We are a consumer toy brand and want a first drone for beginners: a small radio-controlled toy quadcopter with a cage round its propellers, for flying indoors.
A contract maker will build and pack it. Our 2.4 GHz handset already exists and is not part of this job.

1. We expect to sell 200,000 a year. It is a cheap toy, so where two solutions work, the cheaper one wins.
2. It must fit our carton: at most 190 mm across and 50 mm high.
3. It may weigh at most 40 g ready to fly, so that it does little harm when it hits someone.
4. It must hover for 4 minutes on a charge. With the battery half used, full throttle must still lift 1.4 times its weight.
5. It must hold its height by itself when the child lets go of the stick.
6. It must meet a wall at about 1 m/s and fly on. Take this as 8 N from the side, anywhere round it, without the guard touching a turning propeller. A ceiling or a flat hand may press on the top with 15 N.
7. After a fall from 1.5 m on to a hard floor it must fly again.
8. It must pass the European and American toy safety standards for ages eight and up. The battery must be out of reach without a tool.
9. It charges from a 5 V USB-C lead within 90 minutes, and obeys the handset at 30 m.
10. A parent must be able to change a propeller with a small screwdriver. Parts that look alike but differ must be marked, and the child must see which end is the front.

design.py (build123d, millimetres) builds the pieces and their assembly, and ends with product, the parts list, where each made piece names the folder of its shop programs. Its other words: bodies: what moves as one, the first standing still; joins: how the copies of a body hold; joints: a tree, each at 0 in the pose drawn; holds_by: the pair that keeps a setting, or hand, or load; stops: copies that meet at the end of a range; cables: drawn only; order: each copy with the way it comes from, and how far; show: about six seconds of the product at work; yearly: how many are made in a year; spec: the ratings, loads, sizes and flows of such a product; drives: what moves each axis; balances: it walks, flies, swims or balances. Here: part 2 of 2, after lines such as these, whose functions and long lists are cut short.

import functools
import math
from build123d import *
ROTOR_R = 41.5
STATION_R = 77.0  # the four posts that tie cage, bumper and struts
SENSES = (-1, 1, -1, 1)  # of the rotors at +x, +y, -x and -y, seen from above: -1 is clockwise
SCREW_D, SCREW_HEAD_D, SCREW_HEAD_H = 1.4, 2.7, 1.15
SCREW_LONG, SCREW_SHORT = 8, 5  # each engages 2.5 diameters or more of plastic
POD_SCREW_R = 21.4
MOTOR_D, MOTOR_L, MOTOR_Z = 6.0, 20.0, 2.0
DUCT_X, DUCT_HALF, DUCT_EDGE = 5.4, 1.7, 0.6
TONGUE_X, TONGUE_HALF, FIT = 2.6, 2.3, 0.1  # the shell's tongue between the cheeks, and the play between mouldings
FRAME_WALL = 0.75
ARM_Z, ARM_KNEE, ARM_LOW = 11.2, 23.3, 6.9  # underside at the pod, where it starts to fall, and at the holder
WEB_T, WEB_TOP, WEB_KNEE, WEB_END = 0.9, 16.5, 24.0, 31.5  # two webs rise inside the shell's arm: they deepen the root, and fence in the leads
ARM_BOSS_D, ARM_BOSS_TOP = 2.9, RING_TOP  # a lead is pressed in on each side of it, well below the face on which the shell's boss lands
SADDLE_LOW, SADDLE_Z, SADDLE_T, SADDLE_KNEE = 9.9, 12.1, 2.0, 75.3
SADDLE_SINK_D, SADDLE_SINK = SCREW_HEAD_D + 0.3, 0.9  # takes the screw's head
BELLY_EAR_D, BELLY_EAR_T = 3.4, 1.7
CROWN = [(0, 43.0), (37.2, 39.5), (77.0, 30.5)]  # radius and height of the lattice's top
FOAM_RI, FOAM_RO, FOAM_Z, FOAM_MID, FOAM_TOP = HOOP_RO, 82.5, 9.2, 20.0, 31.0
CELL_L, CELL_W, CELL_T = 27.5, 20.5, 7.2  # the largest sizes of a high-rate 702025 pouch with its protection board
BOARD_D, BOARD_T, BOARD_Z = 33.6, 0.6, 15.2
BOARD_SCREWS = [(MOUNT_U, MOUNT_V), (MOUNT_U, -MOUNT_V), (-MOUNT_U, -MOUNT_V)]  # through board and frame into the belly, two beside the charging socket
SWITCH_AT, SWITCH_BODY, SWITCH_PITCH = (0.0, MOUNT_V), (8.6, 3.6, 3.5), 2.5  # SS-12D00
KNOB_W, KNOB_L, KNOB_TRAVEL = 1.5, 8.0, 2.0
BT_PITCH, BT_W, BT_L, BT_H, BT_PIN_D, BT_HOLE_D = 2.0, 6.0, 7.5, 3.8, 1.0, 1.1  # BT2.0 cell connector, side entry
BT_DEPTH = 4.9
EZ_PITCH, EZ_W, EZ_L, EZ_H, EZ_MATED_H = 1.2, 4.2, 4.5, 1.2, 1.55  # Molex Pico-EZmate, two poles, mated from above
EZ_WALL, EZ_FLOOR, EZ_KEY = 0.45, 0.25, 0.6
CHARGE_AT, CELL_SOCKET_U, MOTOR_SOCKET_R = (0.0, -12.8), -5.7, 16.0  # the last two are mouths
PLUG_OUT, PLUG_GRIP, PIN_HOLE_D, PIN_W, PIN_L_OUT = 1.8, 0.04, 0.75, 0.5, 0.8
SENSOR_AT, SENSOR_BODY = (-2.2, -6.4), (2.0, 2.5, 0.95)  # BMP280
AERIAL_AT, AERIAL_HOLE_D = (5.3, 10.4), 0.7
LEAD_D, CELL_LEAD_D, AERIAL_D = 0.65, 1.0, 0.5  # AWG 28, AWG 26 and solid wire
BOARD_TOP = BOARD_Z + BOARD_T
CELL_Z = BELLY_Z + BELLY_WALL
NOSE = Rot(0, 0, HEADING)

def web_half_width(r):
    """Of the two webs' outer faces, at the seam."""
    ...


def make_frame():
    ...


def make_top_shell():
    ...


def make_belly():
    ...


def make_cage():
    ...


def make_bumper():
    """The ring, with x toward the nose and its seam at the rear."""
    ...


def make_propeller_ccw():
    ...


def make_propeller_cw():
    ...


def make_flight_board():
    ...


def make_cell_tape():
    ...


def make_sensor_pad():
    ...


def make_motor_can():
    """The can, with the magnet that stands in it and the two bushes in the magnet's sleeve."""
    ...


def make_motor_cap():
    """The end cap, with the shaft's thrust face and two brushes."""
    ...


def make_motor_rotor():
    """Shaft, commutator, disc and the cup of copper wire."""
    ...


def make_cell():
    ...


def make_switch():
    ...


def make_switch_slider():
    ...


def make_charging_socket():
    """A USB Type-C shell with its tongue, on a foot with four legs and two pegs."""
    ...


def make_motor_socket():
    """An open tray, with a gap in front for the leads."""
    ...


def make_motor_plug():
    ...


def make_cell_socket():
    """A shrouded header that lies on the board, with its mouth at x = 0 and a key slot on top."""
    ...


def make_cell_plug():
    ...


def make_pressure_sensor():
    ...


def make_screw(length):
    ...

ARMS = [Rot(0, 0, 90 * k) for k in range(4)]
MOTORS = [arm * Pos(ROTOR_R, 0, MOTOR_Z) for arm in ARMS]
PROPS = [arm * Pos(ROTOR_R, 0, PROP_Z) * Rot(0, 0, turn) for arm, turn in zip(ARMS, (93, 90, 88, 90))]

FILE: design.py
FLIP = Rot(180, 0, 0)
ON_BOARD, UNDER_BOARD = NOSE * Pos(0, 0, BOARD_TOP), NOSE * Pos(0, 0, BOARD_Z)
MOTOR_SOCKETS = [arm * Pos(MOTOR_SOCKET_R, 0, BOARD_TOP) for arm in ARMS]
CELL_SOCKET = ON_BOARD * Pos(CELL_SOCKET_U, 0) * Rot(0, 0, 180)
SWITCH = UNDER_BOARD * Pos(*SWITCH_AT) * FLIP

if __name__ == "__main__":
    can, cap, rotor = make_motor_can(), make_motor_cap(), make_motor_rotor()
    socket, plug = make_motor_socket(), make_motor_plug()
    long_screw, short_screw = make_screw(SCREW_LONG), make_screw(SCREW_SHORT)
    assembly = Compound(children=[
        Location() * make_frame(),  # Frame-1
        Location() * make_top_shell(),  # Top shell-1
        Location() * make_belly(),  # Belly-1
        Location() * make_cage(),  # Cage-1
        NOSE * make_bumper(),  # Bumper-1
        PROPS[0] * make_propeller_cw(),  # Blue propeller CW-1
        PROPS[1] * make_propeller_ccw(),  # Grey propeller CCW-1
        PROPS[2] * make_propeller_cw(),  # Grey propeller CW-1
        PROPS[3] * make_propeller_ccw(),  # Blue propeller CCW-1
        *[place * can for place in MOTORS],  # Motor can
        *[place * cap for place in MOTORS],  # Motor cap
        *[place * rotor for place in MOTORS],  # Motor rotor
        UNDER_BOARD * make_flight_board(),  # Flight board-1
        *[place * socket for place in MOTOR_SOCKETS],  # Motor socket
        *[place * plug for place in MOTOR_SOCKETS],  # Motor plug
        CELL_SOCKET * make_cell_socket(),  # Cell socket-1
        CELL_SOCKET * make_cell_plug(),  # Cell plug-1
        UNDER_BOARD * Pos(*CHARGE_AT) * FLIP * make_charging_socket(),  # Charging socket-1
        SWITCH * make_switch(),  # Switch-1
        SWITCH * Pos(-KNOB_TRAVEL / 2, 0) * make_switch_slider(),  # Switch slider-1
        ON_BOARD * Pos(*SENSOR_AT) * make_pressure_sensor(),  # Pressure sensor-1
        ON_BOARD * Pos(*SENSOR_AT) * make_sensor_pad(),  # Sensor pad-1
        NOSE * Pos(0, 0, CELL_Z + CELL_T) * make_cell_tape(),  # Cell tape-1
        NOSE * Pos(0, 0, CELL_Z) * make_cell(),  # Cell-1
        *[ON_BOARD * Pos(*at) * long_screw for at in BOARD_SCREWS],  # Board screw
        *[arm * Pos(POD_SCREW_R, 0, ARM_Z - BELLY_EAR_T) * FLIP * long_screw for arm in ARMS],  # Pod screw
        *[arm * Pos(STATION_R, 0, SADDLE_Z + SADDLE_SINK) * FLIP * short_screw for arm in ARMS],  # Ring screw
    ])


# ---------------------------------------------------------------- product
def spot(place, x=0.0, y=0.0, z=0.0):
    return [round(v, 3) for v in (place * Pos(x, y, z)).position]


def way(place, x, y, z):
    return [round(v, 4) for v in ((place * Pos(x, y, z)).position - place.position).normalized()]


def cable(d, colour, place, points):
    return {"d": d, "finish": f"{colour} plastic", "through": [["airframe", spot(place, *p), way(place, *t)] for p, t in points]}


def motor_lead(side):
    """From the end cap's rear face through the well, up the duct, along the trough, through the groove beside the boss and up to the plug."""
    bend, near, high = 3.1 * LEAD_D, side * (LEAD_D / 2 + 0.03), BOARD_TOP + (EZ_FLOOR + EZ_MATED_H) / 2
    duct, well, floor = ROTOR_R - DUCT_X + FRAME_WALL + LEAD_D / 2 + 0.2, MOTOR_Z - 0.3 * bend, ARM_Z + FRAME_WALL + LEAD_D / 2 + FIT
    groove, rise = side * (ARM_BOSS_D / 2 + web_half_width(POD_SCREW_R) - WEB_T) / 2, POD_SCREW_R - 0.8
    return [((ROTOR_R, near, MOTOR_Z), (-1, 0, -1)), ((ROTOR_R - 0.7 * bend, near, well), (-1, 0, 0)), ((duct + bend, near, well), (-1, 0, 0)), ((duct, near, well + bend), (0, 0, 1)),
            ((duct, near, ARM_LOW + 1), (0, 0, 1)), ((duct - 4, near, floor - 1), (-1, 0, 0.2)), ((WEB_KNEE + 3, 2 * near, floor), (-1, 0, 0.05)),
            ((POD_SCREW_R + 2, groove * 0.8, floor), (-1, side * 0.2, 0)), ((rise, groove, floor), (-1, 0, 0)), ((rise - bend, groove * 0.9, floor + bend), (0, -side * 0.2, 1)),
            ((MOTOR_SOCKET_R - EZ_WALL, side * EZ_PITCH / 2, high), (-1, 0, 0))]


def cell_lead(side):
    """From a corner of the cell along its end, up through the board's notch and forward to the plug. The straight before the plug is as long as the plug's stroke."""
    bend, v, low, high = 3.1 * CELL_LEAD_D, side * BT_PITCH / 2, CELL_Z + 2.4 + side * 0.6, BOARD_TOP + BT_H / 2
    tail = CELL_SOCKET_U - PLUG_OUT
    u = tail - BT_DEPTH - bend
    return [((-CELL_L / 2, CELL_W / 2 - 1.7, low), (-1, -0.55, 0)), ((u, CELL_W / 2 - 4.7, low), (0, -1, 0)), ((u, v + bend, low), (0, -1, 0)),
            ((u, v, low + bend), (0, 0, 1)), ((u, v, high - bend), (0, 0, 1)), ((u + bend, v, high), (1, 0, 0)), ((tail, v, high), (1, 0, 0))]


def aerial():
    """A quarter wave of wire, laid in an arc under the dome."""
    r, z = 9.5, BOARD_TOP + 5
    turns = [math.radians(a) for a in (30, -10, -50, -90)]
    return [((*AERIAL_AT, BOARD_TOP), (0, 0, 1))] + [((r * math.cos(t), r * math.sin(t), z), (math.sin(t), -math.cos(t), 0)) for t in turns]


ROTORS = list(zip(("front left rotor", "rear left rotor", "rear right rotor", "front right rotor"),
                  ("Blue propeller CW-1", "Grey propeller CCW-1", "Grey propeller CW-1", "Blue propeller CCW-1"), SENSES))
FOUR = (1, 2, 3, 4)
MOTOR = "coreless DC motor 0620, 3.7 V 1 A, 40000 rpm unloaded, 0.8 mm shaft, with leads"
SLIDE_SWITCH = "slide switch SS-12D00 G8, 50 V 0.5 A"
BLUE, GREY = "#1f82e4 plastic", "#808389 plastic"
# The motors give 0.87 mNm/A through 1.7 ohms, and the propellers lift 0.156 N for 0.7 mNm at 21,000 rpm. Cell, protection, leads and board have 0.14 ohms.
# At full throttle a half-used cell (3.7 V) sags to 3.25 V at 3.2 A: 20,400 rpm and 0.59 N in all, 1.6 times the weight of 37 g; at 3.5 V it is 1.5, at 4.1 V 1.9.
# It hovers at 16,400 rpm on 1.6 A. The rated torque and speed are those of full throttle on a fresh cell, for the minutes that a charge lasts.
FULL_RPM, FULL_AMPS, FULL_TORQUE, STALL_TORQUE = 21000, 1.0, 0.0008, 0.0018


def copies(name, count=4):
    return [f"{name}-{k + 1}" for k in range(count)]


def spin(turns, seconds):
    return {"move": {name: 360 * n for (name, _, _), n in zip(ROTORS, turns)}, "seconds": seconds, "steady": True}


product = {
    "name": "Bumper Drone Mini, caged toy quadcopter",
    "yearly": 200000,
    "pieces": {
        "Frame": {"folder": "frame", "material": "PP", "finish": "#1b1b1d plastic"},
        "Top shell": {"folder": "top_shell", "material": "PP", "finish": "#0c0c0e plastic"},
        "Belly": {"folder": "belly", "material": "PP", "finish": "#1b1b1d plastic"},
        "Cage": {"folder": "cage", "material": "PP", "finish": "#242426 plastic"},
        "Bumper": {"folder": "bumper", "material": "foam", "finish": "#45c3e6 plastic"},
        "Blue propeller CW": {"folder": "propeller_cw", "material": "PA6", "finish": BLUE},  # nylon, which fills a thinner blade than PP
        "Grey propeller CW": {"folder": "propeller_cw", "material": "PA6", "finish": GREY},
        "Blue propeller CCW": {"folder": "propeller_ccw", "material": "PA6", "finish": BLUE},
        "Grey propeller CCW": {"folder": "propeller_ccw", "material": "PA6", "finish": GREY},
        "Flight board": {"folder": "flight_board", "material": "FR4", "finish": "green plastic"},
        "Cell tape": {"folder": "cell_tape", "material": "foam", "finish": "white plastic"},
        "Sensor pad": {"folder": "sensor_pad", "material": "foam", "finish": "dark grey plastic"},
        "Motor can": {"bought": MOTOR, "material": "steel", "finish": "chrome", "grams": 1.85},
        "Motor cap": {"bought": MOTOR, "material": "PA6", "finish": "black plastic", "grams": 0.1},
        "Motor rotor": {"bought": MOTOR, "material": "copper", "finish": "copper", "grams": 0.45},  # the shaft is steel
        "Cell": {"bought": "lithium polymer pouch cell 702025, 3.7 V 200 mAh 25C (50C burst), with protection board, PTC thermistor and two leads", "finish": "aluminium", "grams": 6.0},
        "Switch": {"bought": SLIDE_SWITCH, "material": "steel", "finish": "zinc steel", "grams": 0.25},
        "Switch slider": {"bought": SLIDE_SWITCH, "material": "acetal (POM)", "finish": "black plastic", "grams": 0.03},
        "Charging socket": {"bought": "USB-C socket, 16 pins, upright, 10 mm high, 5 V 3 A", "material": "stainless steel 304", "finish": "chrome", "grams": 0.65},
        "Cell socket": {"bought": "socket BT2.0, 9 A", "material": "PA6", "finish": "white plastic", "grams": 0.15},
        "Cell plug": {"bought": "plug BT2.0, 9 A", "material": "PA6", "finish": "white plastic", "grams": 0.1},
        "Motor socket": {"bought": "socket Molex Pico-EZmate 78171-0002, 2.5 A", "material": "PA6", "finish": "black plastic", "grams": 0.03},
        "Motor plug": {"bought": "plug Molex Pico-EZmate 78172-0002, 2.5 A", "material": "PA6", "finish": "black plastic", "grams": 0.03},
        "Pressure sensor": {"bought": "pressure sensor BMP280", "material": "steel", "finish": "zinc steel", "grams": 0.01},
        "Board screw": {"bought": f"TAPPING {SCREW_D}x{SCREW_LONG}", "finish": "blackened steel"},
        "Pod screw": {"bought": f"TAPPING {SCREW_D}x{SCREW_LONG}", "finish": "blackened steel"},
        "Ring screw": {"bought": f"TAPPING {SCREW_D}x{SCREW_SHORT}", "finish": "blackened steel"},
    },
    "bodies": {"airframe": ["Frame-1"], **{name: [prop, f"Motor rotor-{k}"] for k, (name, prop, _) in zip(FOUR, ROTORS)}, "slider": ["Switch slider-1"]},
    "joins": [
        *[[f"Motor can-{k}", "Frame-1", hold] for k in FOUR for hold in ("press", "snap")],
        *[[prop, f"Motor rotor-{k}", "press"] for k, (_, prop, _) in zip(FOUR, ROTORS)],
        *[[part, "Flight board-1", "solder"] for part in (*copies("Motor socket"), "Cell socket-1", "Charging socket-1", "Switch-1", "Pressure sensor-1")],
        *[[f"Motor plug-{k}", f"Motor socket-{k}", "press"] for k in FOUR],  # held by its contacts and two dimples
        ["Cell plug-1", "Cell socket-1", "press"],  # held by its sprung contacts
        ["Sensor pad-1", "Flight board-1", "glue"],
        ["Cell tape-1", "Cell-1", "glue"],
    ],
    "joints": [
        *[{"name": name, "type": "hinge", "on": "airframe", "moves": name, "at": spot(place, z=MOTOR_L), "axis": [0, 0, sense]} for (name, _, sense), place in zip(ROTORS, MOTORS)],
        {"name": "power", "type": "slide", "on": "airframe", "moves": "slider", "at": spot(SWITCH, z=SWITCH_BODY[2]), "axis": way(SWITCH, 1, 0, 0), "range": [0, KNOB_TRAVEL],
         "holds_by": ["Switch slider-1", "Switch-1"]},
    ],
    "stops": [{"joint": "power", "at": at, "between": ["Switch slider-1", "Switch-1"]} for at in (0, KNOB_TRAVEL)],
    "drives": [{"joint": name, "by": [f"Motor can-{k}", f"Motor rotor-{k}"], "rated": FULL_TORQUE, "peak": STALL_TORQUE, "speed": FULL_RPM * 6, "brake": False} for k, (name, _, _) in zip(FOUR, ROTORS)],
    "balances": True,
    # Rails: VBAT, the cell, 3.0 to 4.2 V, by two leads to the cell socket J5: 1.6 A in hover, 3.7 A at full throttle (5 A allowed), 6.6 A with all rotors blocked (10 A burst).
    #        It returns through the shunt R13. The controller reads that, and stops the motors within 0.1 s of a blocked rotor.
    #        VMOT, VBAT behind the high-side transistor Q5; the slide switch works its gate and so cuts motors and logic. It stays above 2.6 V in a stall; the logic needs 2.4.
    #        +2V8, regulator U5 on VMOT, 40 mA: controller U1, receiver U2, inertial sensor U3, pressure sensor U4, the green light D5.
    #        VUSB, 5 V 0.2 A from the USB-C socket J6, through charger U6 (timer, thermistor R15 over the cell) to the cell; the red light D6 is on until it is full.
    #        Through D7 it holds Q5 off, so nothing runs on the charging lead.
    # Motors 1 to 4: 0.9 A each from VMOT, 2.2 A stalled, by two leads to sockets J1 to J4, low-side transistors Q1 to Q4, flywheel diodes D1 to D4.
    # The sensors lie on the board, on I2C; the aerial is soldered to it. There are no brakes and no encoders.
    "cables": [
        *[cable(LEAD_D, colour, arm, motor_lead(side)) for arm, (_, _, sense) in zip(ARMS, ROTORS) for side, colour in zip((-1, 1), ("red", "blue") if sense < 0 else ("white", "black"))],
        *[cable(CELL_LEAD_D, colour, NOSE, cell_lead(side)) for side, colour in ((1, "red"), (-1, "black"))],
        cable(AERIAL_D, "white", NOSE, aerial()),
    ],
    "order": [  # the pod is built up from the belly, and stays open above until every plug is in
        {"put": ["Belly-1"]},
        {"put": ["Cell-1"], "from": [0, 0, 1], "travel": 12},  # its leads and plug are held upright, clear of the rim
        {"put": ["Cell tape-1"], "from": [0, 0, 1], "travel": 12},
        {"group": "drive", "steps": [
            {"put": ["Frame-1"]},
            *[{"put": [f"Motor can-{k}", f"Motor cap-{k}", f"Motor rotor-{k}"], "from": [0, 0, 1], "travel": 25} for k in FOUR]]},  # each lead is pressed into its groove
        {"put": ["@drive"], "from": [0, 0, 1], "travel": 20},  # the cell's plug passes up through the frame's ring, and then lies out over it
        {"group": "electronics", "steps": [
            {"put": ["Flight board-1"]},
            {"put": [*copies("Motor socket"), "Cell socket-1", "Pressure sensor-1"], "from": [0, 0, 1], "travel": 10},
            {"put": ["Switch-1", "Switch slider-1"], "from": [0, 0, -1], "travel": 10},
            {"put": ["Charging socket-1"], "from": [0, 0, -1], "travel": 10},
            {"put": ["Sensor pad-1"], "from": [0, 0, 1], "travel": 10}]},
        {"put": ["@electronics"], "from": [0, 0, 1], "travel": 30},
        {"put": copies("Board screw", 3), "from": [0, 0, 1], "travel": 20},  # from here on board, frame and belly are one
        *[{"put": [f"Motor plug-{k}"], "from": [0, 0, 1], "travel": 12} for k in FOUR],
        {"put": ["Cell plug-1"], "path": [[(BT_DEPTH + 0.3) * v for v in way(CELL_SOCKET, 1, 0, 0)], [0, 0, 5]]},
        {"put": ["Top shell-1"], "from": [0, 0, 1], "travel": 25},
        {"put": copies("Pod screw"), "from": [0, 0, -1], "travel": 20},
        {"put": [prop for _, prop, _ in ROTORS], "from": [0, 0, 1], "travel": 15},
        {"put": ["Bumper-1"], "from": [0, 0, 1], "travel": 30},
        {"put": ["Cage-1"], "from": [0, 0, 1], "travel": 35},
        {"put": copies("Ring screw"), "from": [0, 0, -1], "travel": 20},
    ],
    "show": [
        {"move": {"power": KNOB_TRAVEL}, "seconds": 0.5},
        {"light": True, "seconds": 0.3},
        spin((1, 1, 1, 1), 1.0),  # spool up
        spin((5, 5, 5, 5), 1.4),  # climb
        spin((8, 10, 10, 8), 1.4),  # forward: the rear pair runs faster
        spin((13, 13, 15, 11), 1.4),  # yaw: one diagonal runs faster
    ],
    # In flight 8 N leaves the tips clear at a post and midway between two; some 20 degrees from a post the hoop may brush them.
    # A fall is several times harder: the cage then bends on to the blades, and the controller stops the motors.
    "spec": {"size": [165, 165, 42], "grams": 37, "volts": 3.7, "watts": 6.5, "run_hours": 0.067, "loads": [
        *[{"on": "Bumper-1", "newtons": 8, "way": way(side, -1, 0, 0), "at": spot(side, FOAM_RO, 0, FOAM_MID)} for side in (ARMS[0], NOSE)],
        {"on": "Cage-1", "newtons": 15, "way": [0, 0, -1], "at": [0, 0, CROWN[0][1]]}]},
}
